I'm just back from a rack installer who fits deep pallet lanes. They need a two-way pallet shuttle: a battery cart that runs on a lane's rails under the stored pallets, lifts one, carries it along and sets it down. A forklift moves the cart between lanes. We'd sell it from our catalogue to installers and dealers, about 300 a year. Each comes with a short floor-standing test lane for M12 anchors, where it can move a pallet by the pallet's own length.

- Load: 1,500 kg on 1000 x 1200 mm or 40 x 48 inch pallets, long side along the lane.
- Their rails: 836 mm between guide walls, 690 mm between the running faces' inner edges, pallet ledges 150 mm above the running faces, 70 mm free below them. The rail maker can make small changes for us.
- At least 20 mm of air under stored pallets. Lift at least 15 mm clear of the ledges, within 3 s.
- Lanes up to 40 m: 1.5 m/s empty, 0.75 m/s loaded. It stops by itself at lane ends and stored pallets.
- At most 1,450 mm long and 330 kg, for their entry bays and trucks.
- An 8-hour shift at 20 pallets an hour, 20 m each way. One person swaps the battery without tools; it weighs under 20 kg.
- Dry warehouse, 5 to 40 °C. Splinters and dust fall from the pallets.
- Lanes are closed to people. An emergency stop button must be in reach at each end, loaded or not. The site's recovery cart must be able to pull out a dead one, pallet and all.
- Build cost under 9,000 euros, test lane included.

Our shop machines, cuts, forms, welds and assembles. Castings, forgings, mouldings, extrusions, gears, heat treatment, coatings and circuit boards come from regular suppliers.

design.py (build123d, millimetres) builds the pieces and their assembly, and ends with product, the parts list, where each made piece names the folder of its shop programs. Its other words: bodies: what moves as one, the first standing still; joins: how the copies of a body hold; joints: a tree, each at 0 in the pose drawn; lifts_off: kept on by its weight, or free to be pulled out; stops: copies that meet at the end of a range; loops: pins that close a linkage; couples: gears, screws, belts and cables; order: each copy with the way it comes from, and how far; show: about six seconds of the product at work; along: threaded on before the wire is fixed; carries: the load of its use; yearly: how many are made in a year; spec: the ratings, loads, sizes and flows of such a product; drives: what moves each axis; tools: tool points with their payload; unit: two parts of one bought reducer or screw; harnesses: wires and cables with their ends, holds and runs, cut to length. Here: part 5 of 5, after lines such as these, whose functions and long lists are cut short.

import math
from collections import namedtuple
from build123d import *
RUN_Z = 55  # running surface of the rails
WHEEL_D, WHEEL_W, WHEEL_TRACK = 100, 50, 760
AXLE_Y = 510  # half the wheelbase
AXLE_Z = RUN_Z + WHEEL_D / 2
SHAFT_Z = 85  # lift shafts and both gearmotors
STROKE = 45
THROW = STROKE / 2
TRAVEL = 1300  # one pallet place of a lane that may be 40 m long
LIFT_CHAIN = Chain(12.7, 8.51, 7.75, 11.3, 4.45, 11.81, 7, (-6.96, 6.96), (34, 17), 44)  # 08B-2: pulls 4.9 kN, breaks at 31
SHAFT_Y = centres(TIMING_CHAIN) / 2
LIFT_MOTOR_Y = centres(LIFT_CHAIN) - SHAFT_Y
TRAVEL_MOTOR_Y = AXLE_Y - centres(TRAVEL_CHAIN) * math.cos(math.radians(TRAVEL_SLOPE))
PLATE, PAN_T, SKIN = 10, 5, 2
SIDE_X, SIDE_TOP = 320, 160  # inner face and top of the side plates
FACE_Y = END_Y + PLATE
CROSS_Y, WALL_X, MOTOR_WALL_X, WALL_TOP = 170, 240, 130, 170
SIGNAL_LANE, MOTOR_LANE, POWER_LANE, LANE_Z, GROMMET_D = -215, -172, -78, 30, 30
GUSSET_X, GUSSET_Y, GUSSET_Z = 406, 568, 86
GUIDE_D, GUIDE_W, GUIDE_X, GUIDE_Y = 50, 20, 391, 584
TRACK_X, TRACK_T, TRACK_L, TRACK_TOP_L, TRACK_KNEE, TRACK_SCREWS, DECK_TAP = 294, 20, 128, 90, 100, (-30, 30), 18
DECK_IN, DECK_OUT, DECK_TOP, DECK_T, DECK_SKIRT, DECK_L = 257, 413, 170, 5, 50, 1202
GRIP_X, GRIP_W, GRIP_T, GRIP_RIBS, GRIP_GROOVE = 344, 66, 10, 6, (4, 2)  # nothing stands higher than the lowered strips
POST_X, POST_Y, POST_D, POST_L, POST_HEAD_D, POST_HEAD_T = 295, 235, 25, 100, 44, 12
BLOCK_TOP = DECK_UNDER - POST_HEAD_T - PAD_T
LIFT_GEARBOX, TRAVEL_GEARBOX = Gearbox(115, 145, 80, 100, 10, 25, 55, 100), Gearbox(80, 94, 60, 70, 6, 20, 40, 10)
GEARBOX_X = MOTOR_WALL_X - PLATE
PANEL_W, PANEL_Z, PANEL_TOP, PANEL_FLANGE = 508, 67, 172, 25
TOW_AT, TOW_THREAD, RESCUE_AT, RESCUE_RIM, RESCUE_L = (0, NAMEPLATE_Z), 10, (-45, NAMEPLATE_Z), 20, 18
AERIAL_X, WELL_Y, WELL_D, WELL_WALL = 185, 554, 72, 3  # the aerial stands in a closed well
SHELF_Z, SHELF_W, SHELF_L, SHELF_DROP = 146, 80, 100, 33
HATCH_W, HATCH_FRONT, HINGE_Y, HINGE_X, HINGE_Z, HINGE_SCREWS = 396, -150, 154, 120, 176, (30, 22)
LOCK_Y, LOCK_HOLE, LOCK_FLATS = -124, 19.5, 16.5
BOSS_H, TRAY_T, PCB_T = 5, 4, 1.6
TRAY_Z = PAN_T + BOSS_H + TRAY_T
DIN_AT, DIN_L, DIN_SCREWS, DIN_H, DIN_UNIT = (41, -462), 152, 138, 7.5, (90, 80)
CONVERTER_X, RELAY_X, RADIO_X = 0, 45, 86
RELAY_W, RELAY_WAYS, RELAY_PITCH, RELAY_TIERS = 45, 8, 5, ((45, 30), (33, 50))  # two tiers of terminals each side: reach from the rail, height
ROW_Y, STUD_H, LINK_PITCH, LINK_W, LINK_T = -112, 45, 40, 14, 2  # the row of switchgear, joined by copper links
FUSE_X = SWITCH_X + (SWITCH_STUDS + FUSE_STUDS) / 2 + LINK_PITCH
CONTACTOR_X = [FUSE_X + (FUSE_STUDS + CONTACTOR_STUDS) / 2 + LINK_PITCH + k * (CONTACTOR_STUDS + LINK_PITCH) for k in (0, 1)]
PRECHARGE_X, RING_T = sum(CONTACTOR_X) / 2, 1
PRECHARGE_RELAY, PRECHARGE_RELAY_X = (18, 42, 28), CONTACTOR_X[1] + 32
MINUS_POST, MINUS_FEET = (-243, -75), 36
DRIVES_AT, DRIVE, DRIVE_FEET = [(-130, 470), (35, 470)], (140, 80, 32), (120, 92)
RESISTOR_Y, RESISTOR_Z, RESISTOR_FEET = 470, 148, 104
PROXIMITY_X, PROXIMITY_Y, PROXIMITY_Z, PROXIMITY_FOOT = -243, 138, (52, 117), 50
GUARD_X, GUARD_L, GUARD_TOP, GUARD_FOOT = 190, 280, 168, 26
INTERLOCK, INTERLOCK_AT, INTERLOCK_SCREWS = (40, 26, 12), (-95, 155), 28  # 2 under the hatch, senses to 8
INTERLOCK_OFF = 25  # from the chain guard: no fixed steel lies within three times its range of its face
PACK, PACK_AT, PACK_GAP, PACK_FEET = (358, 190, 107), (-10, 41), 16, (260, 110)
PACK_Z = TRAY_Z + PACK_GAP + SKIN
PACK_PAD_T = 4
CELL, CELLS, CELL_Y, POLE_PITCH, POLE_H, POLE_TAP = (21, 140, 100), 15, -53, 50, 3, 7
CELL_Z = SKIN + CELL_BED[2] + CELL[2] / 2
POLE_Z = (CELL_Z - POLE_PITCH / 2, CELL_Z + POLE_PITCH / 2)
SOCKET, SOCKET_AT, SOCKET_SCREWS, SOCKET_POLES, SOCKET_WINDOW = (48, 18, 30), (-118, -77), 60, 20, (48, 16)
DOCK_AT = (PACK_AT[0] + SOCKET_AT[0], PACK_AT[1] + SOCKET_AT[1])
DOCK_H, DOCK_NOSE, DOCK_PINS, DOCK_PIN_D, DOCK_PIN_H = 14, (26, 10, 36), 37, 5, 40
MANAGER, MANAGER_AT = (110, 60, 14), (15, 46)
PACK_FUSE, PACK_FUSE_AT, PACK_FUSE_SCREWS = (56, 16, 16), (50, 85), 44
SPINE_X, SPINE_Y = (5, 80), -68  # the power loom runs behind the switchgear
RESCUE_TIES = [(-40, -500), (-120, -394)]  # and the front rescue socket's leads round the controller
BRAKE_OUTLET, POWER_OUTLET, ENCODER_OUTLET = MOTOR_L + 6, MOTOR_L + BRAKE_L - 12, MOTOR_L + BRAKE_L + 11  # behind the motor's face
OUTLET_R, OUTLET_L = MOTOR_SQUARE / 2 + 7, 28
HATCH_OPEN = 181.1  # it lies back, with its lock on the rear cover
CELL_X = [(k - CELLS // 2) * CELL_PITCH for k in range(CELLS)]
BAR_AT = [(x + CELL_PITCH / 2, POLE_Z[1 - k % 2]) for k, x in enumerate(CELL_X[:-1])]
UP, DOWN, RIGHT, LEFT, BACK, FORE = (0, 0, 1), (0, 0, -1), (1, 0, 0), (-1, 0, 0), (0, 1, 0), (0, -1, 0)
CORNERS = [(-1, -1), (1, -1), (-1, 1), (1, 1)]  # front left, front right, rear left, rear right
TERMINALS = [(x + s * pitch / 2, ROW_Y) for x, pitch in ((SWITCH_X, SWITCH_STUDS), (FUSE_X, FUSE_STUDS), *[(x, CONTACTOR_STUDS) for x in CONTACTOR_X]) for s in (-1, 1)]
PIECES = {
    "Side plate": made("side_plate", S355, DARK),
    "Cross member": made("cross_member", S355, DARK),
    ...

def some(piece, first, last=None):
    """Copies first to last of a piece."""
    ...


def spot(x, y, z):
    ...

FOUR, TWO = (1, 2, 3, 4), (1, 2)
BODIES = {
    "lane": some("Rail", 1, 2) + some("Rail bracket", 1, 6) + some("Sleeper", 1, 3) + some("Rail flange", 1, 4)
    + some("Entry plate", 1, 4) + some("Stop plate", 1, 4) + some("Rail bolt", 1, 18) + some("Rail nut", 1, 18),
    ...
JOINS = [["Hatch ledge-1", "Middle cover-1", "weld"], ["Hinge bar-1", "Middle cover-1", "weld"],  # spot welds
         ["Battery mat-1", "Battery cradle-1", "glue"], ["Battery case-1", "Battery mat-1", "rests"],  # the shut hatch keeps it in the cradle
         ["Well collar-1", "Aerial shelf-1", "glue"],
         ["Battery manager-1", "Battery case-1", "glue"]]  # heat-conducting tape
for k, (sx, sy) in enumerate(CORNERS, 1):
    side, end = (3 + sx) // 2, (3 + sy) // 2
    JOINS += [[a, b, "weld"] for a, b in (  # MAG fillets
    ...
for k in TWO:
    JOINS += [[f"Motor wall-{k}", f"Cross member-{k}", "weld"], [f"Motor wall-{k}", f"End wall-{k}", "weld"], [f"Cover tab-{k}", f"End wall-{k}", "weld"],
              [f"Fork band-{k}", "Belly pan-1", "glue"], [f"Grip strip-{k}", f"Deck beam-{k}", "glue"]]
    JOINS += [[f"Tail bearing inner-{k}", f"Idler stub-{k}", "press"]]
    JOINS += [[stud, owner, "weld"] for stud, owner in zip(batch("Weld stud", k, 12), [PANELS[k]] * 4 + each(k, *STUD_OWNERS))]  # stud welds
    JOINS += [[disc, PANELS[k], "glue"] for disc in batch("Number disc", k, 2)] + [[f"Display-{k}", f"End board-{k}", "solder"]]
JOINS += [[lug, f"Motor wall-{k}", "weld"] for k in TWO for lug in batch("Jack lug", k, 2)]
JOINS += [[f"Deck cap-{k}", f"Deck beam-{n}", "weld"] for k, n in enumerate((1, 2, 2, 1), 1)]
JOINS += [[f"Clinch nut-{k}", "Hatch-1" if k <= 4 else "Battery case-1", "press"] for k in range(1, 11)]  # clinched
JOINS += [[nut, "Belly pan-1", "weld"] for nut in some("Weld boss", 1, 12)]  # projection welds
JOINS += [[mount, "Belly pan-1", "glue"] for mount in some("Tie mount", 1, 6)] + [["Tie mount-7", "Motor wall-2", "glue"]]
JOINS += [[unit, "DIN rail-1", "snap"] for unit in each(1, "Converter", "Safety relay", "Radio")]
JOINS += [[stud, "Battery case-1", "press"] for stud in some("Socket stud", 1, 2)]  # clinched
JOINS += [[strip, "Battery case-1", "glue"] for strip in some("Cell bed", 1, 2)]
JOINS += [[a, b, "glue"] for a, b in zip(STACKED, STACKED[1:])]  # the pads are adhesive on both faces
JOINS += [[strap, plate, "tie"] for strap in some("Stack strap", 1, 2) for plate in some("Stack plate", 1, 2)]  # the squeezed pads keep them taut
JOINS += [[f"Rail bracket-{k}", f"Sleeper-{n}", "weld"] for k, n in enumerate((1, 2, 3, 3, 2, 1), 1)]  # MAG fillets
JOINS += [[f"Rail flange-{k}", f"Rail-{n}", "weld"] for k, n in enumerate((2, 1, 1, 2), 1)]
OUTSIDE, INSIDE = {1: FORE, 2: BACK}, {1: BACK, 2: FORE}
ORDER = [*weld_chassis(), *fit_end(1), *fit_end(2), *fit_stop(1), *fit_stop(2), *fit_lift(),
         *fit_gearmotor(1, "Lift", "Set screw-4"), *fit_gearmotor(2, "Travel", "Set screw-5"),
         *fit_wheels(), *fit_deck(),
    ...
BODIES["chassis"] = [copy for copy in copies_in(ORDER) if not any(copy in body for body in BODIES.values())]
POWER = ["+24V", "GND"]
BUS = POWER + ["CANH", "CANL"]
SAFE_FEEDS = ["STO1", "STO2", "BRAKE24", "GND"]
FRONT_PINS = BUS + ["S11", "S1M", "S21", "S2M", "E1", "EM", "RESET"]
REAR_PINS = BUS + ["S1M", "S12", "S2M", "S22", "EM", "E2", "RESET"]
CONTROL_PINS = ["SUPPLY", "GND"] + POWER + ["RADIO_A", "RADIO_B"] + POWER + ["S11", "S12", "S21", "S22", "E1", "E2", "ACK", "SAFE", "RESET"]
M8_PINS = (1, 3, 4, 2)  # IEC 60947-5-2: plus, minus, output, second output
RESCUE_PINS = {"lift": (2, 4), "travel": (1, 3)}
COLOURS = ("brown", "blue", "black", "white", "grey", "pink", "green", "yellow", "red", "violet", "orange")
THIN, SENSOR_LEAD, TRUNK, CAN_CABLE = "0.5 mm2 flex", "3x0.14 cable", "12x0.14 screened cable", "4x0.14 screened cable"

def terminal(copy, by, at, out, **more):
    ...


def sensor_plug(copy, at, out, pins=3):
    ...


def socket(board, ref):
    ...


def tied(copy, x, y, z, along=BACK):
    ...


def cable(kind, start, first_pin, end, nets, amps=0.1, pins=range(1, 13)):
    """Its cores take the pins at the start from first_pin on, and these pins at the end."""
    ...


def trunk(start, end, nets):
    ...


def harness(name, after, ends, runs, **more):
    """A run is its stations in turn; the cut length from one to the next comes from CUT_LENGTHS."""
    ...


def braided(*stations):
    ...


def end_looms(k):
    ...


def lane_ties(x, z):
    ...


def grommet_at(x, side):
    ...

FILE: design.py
def drive_front(k, by, x, **more):
    return terminal(f"Servo drive-{k}", by, (DRIVES_AT[k - 1][0] + x, DRIVES_AT[k - 1][1] - DRIVE[1] / 2, TRAY_Z + 18), FORE, row=RIGHT, **more)


def drive_back(k, by, x, **more):
    return terminal(f"Servo drive-{k}", by, (DRIVES_AT[k - 1][0] + x, DRIVES_AT[k - 1][1] + DRIVE[1] / 2, TRAY_Z + 18), BACK, row=RIGHT, **more)


def drive_top(k, by, x, y, **more):
    return terminal(f"Servo drive-{k}", by, (DRIVES_AT[k - 1][0] + x, DRIVES_AT[k - 1][1] + y, TRAY_Z + DRIVE[2]), UP, row=BACK, **more)


def motor_ends(k):
    face, y = GEARBOX_X - (LIFT_GEARBOX, TRAVEL_GEARBOX)[k - 1].length, (LIFT_MOTOR_Y, TRAVEL_MOTOR_Y)[k - 1] + OUTLET_L / 2
    outlet = lambda piece, by, behind: terminal(f"{piece}-{k}", by, (face - behind, y, SHAFT_Z - OUTLET_R), BACK, row=RIGHT, keyed="coding rib")
    return ({"motor": outlet("Motor brake", "MR60", POWER_OUTLET), "brake": outlet("Motor brake", "Micro-Fit 2x1", BRAKE_OUTLET), "phases": drive_front(k, "ferrule", 5, pitch=6)},
            {"encoder": outlet("Motor encoder", "Micro-Fit 2x2", ENCODER_OUTLET), "feedback": drive_front(k, "Micro-Fit 2x2", -35, keyed="coding rib")})


MOTOR_WIRES = [[net, f"motor.{n}", f"phases.{n}", f"AWG12 silicone {colour}", 20] for n, (net, colour) in enumerate(zip("UVW", ("brown", "black", "grey")), 1)]
MOTOR_WIRES += [["BRAKE+", "brake.1", "phases.4", f"{THIN} red", 0.5], ["BRAKE-", "brake.2", "phases.5", f"{THIN} white", 0.5]]
ENCODER_CABLE = [cable(CAN_CABLE, "feedback", 1, "encoder", ["+5V", "0V", "DATA+", "DATA-"])]


def power_wires(a, b):
    return [["+48V", f"{a}.1", f"{b}.1", "6 mm2 flex red", 20], ["0V", f"{a}.2", f"{b}.2", "6 mm2 flex black", 20]]


def drive_looms():
    (lift_power, lift_signal), (travel_power, travel_signal) = motor_ends(1), motor_ends(2)
    return [harness("Lift motor loom", "Pan screw-1", {**lift_power, **lift_signal},
                    [["motor", "join"], ["brake", "join"], ["encoder", "join"],
                     braided("join", "fore", "mid", "aft", grommet_at(MOTOR_LANE, 1), "rear"), ["rear", "phases"], ["rear", "feedback"]],
                    holds={"join": {"at": spot(MOTOR_LANE + 3, -CROSS_Y - PLATE - 7, LANE_Z + 1), "along": BACK}, **lane_ties(MOTOR_LANE, 7), "rear": tied("Drive tray-1", MOTOR_LANE, 330, TRAY_Z + 7)},
                    wires=MOTOR_WIRES, cables=ENCODER_CABLE),
            harness("Travel motor lead", "Pan screw-1", travel_power, [["motor", "join"], ["brake", "join"], braided("join", (-10, 360, 42), "phases")],
                    holds={"join": {"at": spot(-75, 318, 42), "along": (0.6, 0.8, 0)}}, wires=MOTOR_WIRES),
            harness("Travel encoder lead", "Pan screw-1", travel_signal, [["encoder", (-80, 350, 42), "feedback"]], cables=ENCODER_CABLE),
            harness("Drive supply link", "Pan screw-1", {"lift": drive_top(1, "ferrule", 50, -24, pitch=7.6), "travel": drive_top(2, "ferrule", -50, -24, pitch=7.6)},
                    [["lift", "travel"]], wires=power_wires("lift", "travel")),
            harness("Drive bus link", "Pan screw-1", {"lift": drive_top(1, "Micro-Fit 2x4", 35, 2), "travel": drive_top(2, "Micro-Fit 2x4", -35, 2)},
                    [["lift", "travel"]], cables=[cable("8x0.14 screened cable", "lift", 1, "travel", BUS + SAFE_FEEDS, 0.5)]),
            harness("Resistor leads", "Pan screw-1", {"chopper": drive_top(2, "ferrule", 45, -24, pitch=5),
                                                      "resistor": terminal("Braking resistor-1", "lead", (MOTOR_WALL_X - 13, RESISTOR_Y - 45, RESISTOR_Z), FORE)},
                    [["resistor", (100, 405, 120), "chopper"]], wires=[[net, f"resistor.{n}", f"chopper.{n}", "1 mm2 silicone white", 4] for n, net in enumerate(("R+", "R-"), 1)])]


def din_side(copy, x, pitch=5):
    return terminal(copy, "ferrule", (x, DIN_AT[1] + DIN_UNIT[0] / 2, TRAY_Z + 30), BACK, row=RIGHT, pitch=pitch)


def din_top(copy, x, pitch=4):
    return terminal(copy, "ferrule", (x, DIN_AT[1], TRAY_Z + DIN_UNIT[1]), UP, row=BACK, pitch=pitch)


def relay_row(side, tier, used):
    """The first so many terminals in one of the safety relay's four rows."""
    reach, z = RELAY_TIERS[tier]
    middle = RELAY_X + (used - RELAY_WAYS) * RELAY_PITCH / 2
    return terminal("Safety relay-1", "ferrule", (middle, DIN_AT[1] + side * reach, TRAY_Z + z), (0, side, 0), row=RIGHT, pitch=RELAY_PITCH)


def dock_contact(side, **more):
    """Minus is on the left, plus on the right, and the signal contacts lie between."""
    return terminal("Battery dock-1", "solder", (DOCK_AT[0] + side * SOCKET_POLES / 2, DOCK_AT[1] - SOCKET[1] / 2, TRAY_Z + DOCK_H / 2), FORE, **more)


def supply_looms():
    stud_z = TRAY_Z + STUD_H
    gear_side = lambda copy, x, z=25, pitch=6: terminal(copy, "ferrule", (x, ROW_Y + 21, TRAY_Z + z), BACK, row=RIGHT, pitch=pitch)
    return [
        harness("Dock plus", "Pan screw-1", {"dock": dock_contact(1), "switch": terminal("Main switch-1", "ring M6", (*TERMINALS[0], stud_z), LEFT, row=UP)},
                [["dock", (-126, -70, 28), (-160, -80, 41), (-186, -92, 47), (-186, -108, 57), "switch"]], wires=[["+48V", "dock.1", "switch.1", "6 mm2 flex red", 21]]),
        harness("Dock minus", "Pan screw-1", {"dock": dock_contact(-1), "post": terminal("Minus post-1", "ring M6", (*MINUS_POST, stud_z), (0.8, 0.6, 0), row=UP)},
                [["dock", (-152, -62, 24), (-178, -62, 42), (-212, -60, 57), "post"]], wires=[["0V", "dock.1", "post.1", "6 mm2 flex black", 21]]),
        harness("Precharge leads", "Hatch switch screw-1",
                {"resistor": terminal("Precharge resistor-1", "lead", (PRECHARGE_X, ROW_Y + 17, TRAY_Z + 16), UP, row=BACK),
                 "relay": terminal("Precharge relay-1", "ferrule", (PRECHARGE_RELAY_X, ROW_Y + 14, TRAY_Z + PRECHARGE_RELAY[2]), UP, row=RIGHT, pitch=6),
                 "in": terminal("Contactor-2", "ring M6", (*TERMINALS[-2], stud_z + LINK_T), (-0.8, 0.6, 0), row=UP),
                 "out": terminal("Contactor-2", "ring M6", (*TERMINALS[-1], stud_z + RING_T), (0.6, 0.8, 0), row=UP)},
                [["resistor", "in"], ["resistor", (90, ROW_Y + 21, 63), (110, ROW_Y + 21, 66), (132, ROW_Y + 19, 66), "relay"], ["relay", "out"]],
                wires=[["+48V", a, b, "0.5 mm2 silicone red", 2.5] for a, b in (("resistor.1", "in.1"), ("resistor.2", "relay.2"), ("relay.1", "out.1"))]),
        harness("Power loom", "Hatch switch screw-1",
                {"out": terminal("Contactor-2", "ring M6", (*TERMINALS[-1], stud_z), RIGHT, row=UP),
                 "post": terminal("Minus post-1", "ring M6", (*MINUS_POST, stud_z + RING_T), RIGHT, row=UP), "drive": drive_front(1, "ferrule", 52, pitch=7.6),
                 "safe": drive_front(1, "Micro-Fit 2x3", 33),
                 "fuse": gear_side("Fuse block-1", FUSE_X), "coil1": gear_side("Contactor-1", CONTACTOR_X[0]), "coil2": gear_side("Contactor-2", CONTACTOR_X[1]),
                 "coil3": gear_side("Precharge relay-1", PRECHARGE_RELAY_X, 14, 4),
                 "converter": din_side("Converter-1", CONVERTER_X), "relay": relay_row(1, 0, 8), "timed": relay_row(1, 1, 6),
                 "hatch": sensor_plug("Hatch switch-1", (GUARD_X - TRAY_T - INTERLOCK_OFF - INTERLOCK[2] / 2, INTERLOCK_AT[0], INTERLOCK_AT[1] - INTERLOCK[1] / 2), DOWN, 4)},
                [["out", (160, -100, 56), (150, SPINE_Y - 2, 42), (110, SPINE_Y, 26), "gear"], ["coil1", "spine"], ["coil2", "gear"], ["coil3", (122, SPINE_Y - 5, 20), "gear"],
                 ["gear", "spine", "fork"], ["fuse", "fore"], ["hatch", (168, -80, 60), (155, SPINE_Y + 2, 30), (125, SPINE_Y + 7, 21), "gear"],
                 ["post", (-165, SPINE_Y - 7, 54), (-105, SPINE_Y - 4, 42), (-86, -55, 22), "mid"], ["fork", "mid"], ["fork", "fore"],
                 braided("mid", "aft", grommet_at(POWER_LANE, 1), "rear"), ["rear", "drive"], ["rear", "safe"],
                 braided("fore", grommet_at(POWER_LANE, -1), "front", "split"), ["split", "converter"], ["split", "relay"], ["split", (25, -392, 52), "timed"]],
                holds={**lane_ties(POWER_LANE, 6), **{name: tied("Power tray-1", x, SPINE_Y, TRAY_Z + 6, RIGHT) for name, x in zip(("spine", "gear"), SPINE_X)},
                       "fork": {"at": spot(-40, SPINE_Y, TRAY_Z + 7), "along": RIGHT},
                       "rear": tied("Drive tray-1", POWER_LANE, 360, TRAY_Z + 6), "front": tied("Control tray-1", POWER_LANE, -318, TRAY_Z + 6),
                       "split": {"at": spot(-15, -385, 35), "along": RIGHT}},
                wires=[["+48V", "out.1", "drive.1", "6 mm2 flex red", 20], ["0V", "post.1", "drive.2", "6 mm2 flex black", 20],
                       ["CONTROL48", "fuse.1", "converter.1", "0.75 mm2 flex red", 1.5], ["0V", "post.1", "converter.2", "0.75 mm2 flex black", 1.5],
                       ["SUPPLY", "converter.3", "timed.1", f"{THIN} brown", 1],
                       *[wire for k, colour in enumerate(("orange", "violet", "pink"), 1) for wire in (
                           [f"K{k}", f"timed.{k + 1}", f"coil{k}.1", f"{THIN} {colour}", 0.2], ["GND", f"converter.{k + 3}", f"coil{k}.2", f"{THIN} blue", 0.2])],
                       *[[f"MIRROR{k}", a, b, f"{THIN} grey"] for k, (a, b) in enumerate(
                           (("timed.5", "coil1.3"), ("coil1.4", "coil2.3"), ("coil2.4", "coil3.3"), ("coil3.4", "timed.6")), 1)]],
                cables=[cable("4x0.14 cable", "relay", 1, "hatch", POWER + ["SHUT1", "SHUT2"], pins=M8_PINS), cable("4x0.25 cable", "relay", 5, "safe", SAFE_FEEDS, 0.5)])]

def control_looms():
    board = "Controller board-1"
    units = [("converter", n) for n in TWO] + [("radio", n) for n in FOUR] + [("stops", n) for n in range(1, 7)] + [("edges", n) for n in range(1, 6)]
    switches = {name: sensor_plug(f"Lift switch-{k}", (PROXIMITY_X, PROXIMITY_Y - 25, z), FORE) for k, name, z in zip(TWO, ("down", "up"), PROXIMITY_Z)}
    rescue = {f"rescue{k}": terminal(f"Rescue socket-{k}", "solder", (s * RESCUE_AT[0], s * (RESCUE_L - FACE_Y), RESCUE_AT[1]), INSIDE[k], row=RIGHT, pitch=2.5)
              for k, s in zip(TWO, (1, -1))}
    releases = {"lift": drive_back(1, "ferrule", -35, pitch=3.8), "travel": drive_back(2, "ferrule", 10, pitch=3.8)}
    return [
        harness("Control loom", "Pan screw-1",
                {"plug": socket(board, "J1"), "converter": din_top("Converter-1", CONVERTER_X), "radio": din_top("Radio-1", RADIO_X),
                 "stops": relay_row(-1, 1, 6), "edges": relay_row(-1, 0, 5)},
                [braided("plug", "split"), ["split", "converter"], ["split", (20, -490, 118), (38, -516, 82), "stops"], ["split", (12, -500, 115), (30, -530, 66), "edges"],
                 {"via": ["split", (55, DIN_AT[1], 150), "radio"], "cover": "twisted"}],
                holds={"split": {"at": spot(-28, DIN_AT[1], 135), "along": RIGHT}},
                wires=[[net, f"plug.{n}", f"{unit}.{pin}", f"AWG22 {COLOURS[pin - 1]}", 1.3 if unit == "converter" else 0.2] for n, (net, (unit, pin)) in enumerate(zip(CONTROL_PINS, units), 1)]),
        harness("Front trunk", "Pan screw-1", {"plug": socket(board, "J2"), "end": socket("End board-1", "J1")}, [["plug", "end"]], cables=[trunk("plug", "end", FRONT_PINS)]),
        harness("Signal loom", "Pan screw-1",
                {"plug": socket(board, "J3"), "end": socket("End board-2", "J1"), "drive": drive_front(1, "Micro-Fit 2x2", -58, keyed="no coding rib"), **switches,
                 "pack": dock_contact(0, row=RIGHT, pitch=2.5), **rescue, **releases},
                [{"via": ["plug", "front", grommet_at(SIGNAL_LANE, -1), "fore", "mid", "aft", grommet_at(SIGNAL_LANE, 1), "rear"], "cover": "ties"},
                 ["rear", "corner", "last", (30, 538, 70), "end"], ["mid", "down"], ["mid", "up"], ["rear", "drive"], ["fore", (-192, -76, 32), (-158, -73, 30), "pack"],
                 ["rescue1", "first", "second", "front"], ["last", (20, 560, 30), "rescue2"], ["corner", (-200, 535, 34), "lift"], ["last", (20, 538, 26), "travel"]],
                holds={"front": tied("Control tray-1", SIGNAL_LANE, -318, TRAY_Z + 8), **lane_ties(SIGNAL_LANE, 8), "rear": tied("Drive tray-1", SIGNAL_LANE, 330, TRAY_Z + 7),
                       "corner": tied("Drive tray-1", SIGNAL_LANE, 470, TRAY_Z + 6), "last": tied("Drive tray-1", -50, 532, TRAY_Z + 6, RIGHT),
                       "first": tied("Control tray-1", *RESCUE_TIES[0], TRAY_Z + 4), "second": tied("Control tray-1", *RESCUE_TIES[1], TRAY_Z + 4, RIGHT)},
                cables=[cable(CAN_CABLE, "plug", 12, "drive", BUS, 0.2), cable(CAN_CABLE, "plug", 22, "pack", BUS[1:]),
                        cable(SENSOR_LEAD, "plug", 16, "down", POWER + ["DOWN"], pins=M8_PINS), cable(SENSOR_LEAD, "plug", 19, "up", POWER + ["UP"], pins=M8_PINS),
                        *[cable("2x0.14 cable", brake, 2 * k - 1, f"rescue{k}", [f"FREE_{brake.upper()}{pole}" for pole in "+-"], 0.5, pins)
                          for k in TWO for brake, pins in RESCUE_PINS.items()], trunk("plug", "end", REAR_PINS)]),
        harness("Aerial lead", "Pan screw-1", {"radio": terminal("Radio-1", "SMA", (RADIO_X, DIN_AT[1] - 34, TRAY_Z + DIN_UNIT[1] - 20), UP),
                                               "aerial": terminal("Aerial-1", "lead", (AERIAL_X - 11, -WELL_Y, SHELF_Z - 12), LEFT)},
                [["radio", (122, -540, 132), "aerial"]], cables=[{"kind": "coax RG174", "d": 2.8, "from": "radio", "to": "aerial"}])]


def in_pack(x, y, z):
    return (PACK_AT[0] + x, PACK_AT[1] + y, PACK_Z + PACK_PAD_T + z)


def pack_leads():
    wall, pole = SKIN + PACK_FUSE[1] / 2 - PACK[1] / 2, CELL_Y - POLE_H
    left, right = [MANAGER_AT[0] + s * MANAGER[0] / 2 for s in (-1, 1)]
    contact = lambda s, **more: terminal("Battery socket-1", "solder", in_pack(SOCKET_AT[0] + s * SOCKET_POLES / 2, SOCKET_AT[1], SKIN + SOCKET[2]), UP, **more)
    manager = lambda z: terminal("Battery manager-1", "lead", in_pack(left, wall, z), LEFT)
    fuse = lambda s: terminal("Pack fuse-1", "lead", in_pack(PACK_FUSE_AT[0] + s * PACK_FUSE[0] / 2, wall, PACK_FUSE_AT[1]), (s, 0, 0))
    end_pole = lambda k, out: terminal(f"Cell-{k}", "ring M4", in_pack(CELL_X[k - 1], pole, POLE_Z[k > 1]), out, row=FORE, after="Bus bar-1")
    lead = lambda name, net, colour, a, b, *way, **more: harness(name, "@cell stack", {"a": a, "b": b}, [["a", *way, "b"]],
                                                                 wires=[[net, "a.1", "b.1", f"6 mm2 silicone {colour}", 21]], **more)
    taped = {"wall": {"by": "tape", "on": "Battery case-1", "at": spot(*in_pack(left, wall - 5, PACK_FUSE_AT[1])), "along": RIGHT}}
    return [lead("Cell plus", "B+", "red", end_pole(CELLS, (-0.6, 0, 0.8)), fuse(1), in_pack(120, -74, 96)),
            lead("Pack plus", "+48V", "red", fuse(-1), contact(1), "wall", in_pack(-98, -76, 74), holds=taped),
            lead("Cell minus", "B-", "blue", end_pole(1, (0.6, 0, -0.8)), manager(POLE_Z[0]), in_pack(-135, -61, 11), in_pack(-90, -62, 12)),
            lead("Pack minus", "0V", "black", manager(52), contact(-1), in_pack(-112, wall - 1, 56)),
            harness("Pack data lead", "@cell stack", {"manager": terminal("Battery manager-1", "JST PH 3", in_pack(left, wall + 2, 66), LEFT, row=UP),
                                                      "socket": contact(0, row=BACK, pitch=2.5)}, [{"via": ["manager", in_pack(-108, wall + 2, 68), "socket"], "cover": "twisted"}],
                    wires=[[net, f"manager.{n}", f"socket.{n}", f"AWG26 {COLOURS[n]}", 0.1] for n, net in enumerate(BUS[1:], 1)]),
            harness("Balance lead", "@cell stack", {"strip": terminal("Sense strip-1", "JST PHD 2x9", in_pack(BAR_AT[-1][0] + 14, pole - 7, CELL_Z), LEFT, row=UP),
                                                    "manager": terminal("Battery manager-1", "JST PHD 2x9", in_pack(right, wall, CELL_Z), RIGHT, row=UP)}, [["strip", "manager"]],
                    wires=[[net, f"strip.{n}", f"manager.{n}", "AWG26 white", 0.1] for n, net in enumerate([f"CELL{k}" for k in range(CELLS + 1)] + ["NTC1", "NTC2"], 1)])]


CUT_LENGTHS = {
    "Cell plus": [82],
    "Pack plus": [65, 110],
    "Cell minus": [125],
    "Pack minus": [110],
    "Pack data lead": [110],
    "Balance lead": [90],
    "Dock plus": [145],
    "Dock minus": [125],
    "Precharge leads": [42, 110, 26],
    "Power loom": [150, 60, 47, 75, 78, 47, 75, 180, 275, 95, 62, 105, 260, 69, 70, 220, 105, 35, 76, 90],
    "Lift motor loom": [44, 60, 42, 81, 125, 105, 230, 115, 100],
    "Travel motor lead": [49, 49, 170],
    "Travel encoder lead": [210],
    "Drive supply link": [90],
    "Drive bus link": [145],
    "Resistor leads": [135],
    "Control loom": [110, 50, 145, 160, 155],
    "Front trunk": [160],
    "Signal loom": [100, 220, 125, 105, 230, 145, 210, 195, 95, 145, 105, 140, 115, 155, 140, 140, 125, 115],
    "Aerial lead": [140],
    "Front left loom": [190, 90, 160, 105, 170, 155],
    "Front right loom": [155, 110, 75, 125, 95, 145, 115, 130, 170],
    "Rear left loom": [75, 115, 90, 160, 105, 170, 155],
    "Rear right loom": [155, 110, 65, 125, 95, 145, 115, 130, 170],
}
HARNESSES = [*pack_leads(), *supply_looms(), *drive_looms(), *control_looms(), *end_looms(1), *end_looms(2)]


def hinge(name, on, at, axis=RIGHT, moves=None, **more):
    return {"name": name, "type": "hinge", "on": on, "moves": moves or name, "at": spot(*at), "axis": axis, **more}


ROLLER_AT = [(sx * (TRACK_X + TRACK_T / 2), sy * SHAFT_Y, SHAFT_Z - THROW) for sx, sy in CORNERS]
MOTOR_TORQUE, MOTOR_PEAK = 2.4, 5.4  # N m at 20 A and at 45 A
TRAVEL_FORCE = TRAVEL_GEARBOX.ratio * 0.92 / (WHEEL_D / 2000)  # N at the rail for each N m
LIFT_RATIO = LIFT_GEARBOX.ratio * LIFT_CHAIN.teeth[0] / LIFT_CHAIN.teeth[1]
PAYLOAD = 1500

product = {
    "name": "Two-way pallet shuttle",
    "yearly": 300,
    "pieces": PIECES,
    "bodies": BODIES,
    "joins": JOINS,
    "joints": [
        {"name": "travel", "type": "slide", "on": "lane", "moves": "chassis", "at": spot(0, 0, RUN_Z), "axis": BACK, "range": [0, TRAVEL], "lifts_off": True},  # up to 40 m in a rack
        hinge("axle", "chassis", (0, AXLE_Y, AXLE_Z)),
        hinge("left idler", "chassis", (-SIDE_X, -AXLE_Y, AXLE_Z)),
        hinge("right idler", "chassis", (SIDE_X, -AXLE_Y, AXLE_Z)),
        hinge("travel output", "chassis", (GEARBOX_X, TRAVEL_MOTOR_Y, SHAFT_Z)),
        hinge("travel rotor", "chassis", (0, TRAVEL_MOTOR_Y, SHAFT_Z)),
        hinge("lift", "chassis", (0, -SHAFT_Y, SHAFT_Z), moves="front cranks", range=[0, 180]),
        hinge("rear cranks", "chassis", (0, SHAFT_Y, SHAFT_Z)),
        hinge("lift output", "chassis", (GEARBOX_X, LIFT_MOTOR_Y, SHAFT_Z)),
        hinge("lift rotor", "chassis", (0, LIFT_MOTOR_Y, SHAFT_Z)),
        {"name": "deck", "type": "slide", "on": "chassis", "moves": "deck", "at": spot(POST_X, POST_Y, BLOCK_TOP), "axis": UP, "range": [0, STROKE]},
        *[hinge(f"crank roller {k}", "front cranks" if k <= 2 else "rear cranks", at) for k, at in enumerate(ROLLER_AT, 1)],
        *[hinge(f"guide roller {k}", "chassis", (sx * GUIDE_X, sy * GUIDE_Y, GUSSET_Z - GUIDE_W / 2), UP) for k, (sx, sy) in enumerate(CORNERS, 1)],
        # The hatch is lifted by its key, which the open lock keeps, and rests shut or laid back; between, 3.6 N m of friction stand against 2.9 of weight.
        hinge("hatch", "chassis", (0, HINGE_Y, HINGE_Z), LEFT, range=[0, HATCH_OPEN], after={"hatch lock": 90}, holds_by=["Hinge base-1", "Hinge flap-1"]),
        hinge("hatch lock", "hatch", (0, LOCK_Y, PANEL_TOP), UP, holds_by=["Lock barrel-1", "Lock plug-1"]),
    ],
    "stops": [{"joint": "travel", "at": 0, "between": ["Buffer-2", "Rail flange-2"]},
              {"joint": "travel", "at": TRAVEL, "between": ["Buffer-4", "Rail flange-4"]},
              {"joint": "hatch", "at": 0, "between": ["Hatch-1", "Hatch ledge-1"]},
              {"joint": "hatch", "at": HATCH_OPEN, "between": ["Lock barrel-1", "Rear cover-1"]}],
    "loops": [{"type": "slot", "between": ["deck", f"crank roller {k}"], "at": spot(*at), "axis": RIGHT, "along": BACK} for k, at in enumerate(ROLLER_AT, 1)],
    "couples": [
        {"follows": "axle", "drive": "travel", "between": ["Wheel tread-4", "Rail-1"], "friction": True},
        {"follows": "left idler", "drive": "travel", "between": ["Wheel tread-1", "Rail-2"], "friction": True},
        {"follows": "right idler", "drive": "travel", "between": ["Wheel tread-2", "Rail-1"], "friction": True},
        {"follows": "travel output", "drive": "axle", "between": ["Travel pinion-1", "Axle sprocket-1"], "belt": "Travel chain-1"},
        {"follows": "travel rotor", "drive": "travel output", "ratio": TRAVEL_GEARBOX.ratio, "between": ["Travel sun-1", "Travel carrier-1"], "unit": True},
        {"follows": "rear cranks", "drive": "lift", "between": ["Timing sprocket-2", "Timing sprocket-1"], "belt": "Timing chain-1", "ratio": 1},
        {"follows": "lift output", "drive": "lift", "between": ["Lift pinion-1", "Lift sprocket-1"], "belt": "Lift chain-1", "ratio": 2},
        {"follows": "lift rotor", "drive": "lift output", "ratio": LIFT_GEARBOX.ratio, "between": ["Lift sun-1", "Lift carrier-1"], "unit": True},
    ],
    "drives": [
        # Loaded, travel needs 263 N steady and 800 N at 0.3 m/s2; the lift needs 340 N m at mid-stroke, and none where it starts and stops.
        # It runs 1.5 m/s empty and 0.75 loaded, and stops from these in 0.75 and 0.94 m: within the reach of lane marks and gap lasers.
        # The lift's drive limits its current to the peak, at which the gearbox gives 205 N m and its bearings take 6 kN.
        {"joint": "travel", "by": ["Motor stator-2", "Motor rotor-2"], "rated": round(MOTOR_TORQUE * TRAVEL_FORCE), "peak": round(MOTOR_PEAK * TRAVEL_FORCE), "speed": 1500, "brake": True},
        {"joint": "lift", "by": ["Motor stator-1", "Motor rotor-1"], "rated": round(0.8 * MOTOR_TORQUE * LIFT_RATIO), "peak": 410, "speed": 90, "brake": True},
    ],
    "tools": [{"on": "Deck beam-1", "at": spot(0, 0, DECK_TOP + GRIP_T), "payload_kg": PAYLOAD}],
    "carries": [{"on": some("Grip strip", 1, 2), "newtons": round(9.81 * PAYLOAD)}],
    "harnesses": HARNESSES,
    "order": ORDER,
    "show": [{"move": {"lift": 180}, "seconds": 2}, {"move": {"travel": TRAVEL - 50}, "seconds": 2},
             {"move": {"lift": 0}, "seconds": 2}, {"move": {"travel": 0}, "seconds": 1.5}],
    "spec": {"grams": 285000 + 115000, "volts": 48, "run_hours": 8},
}
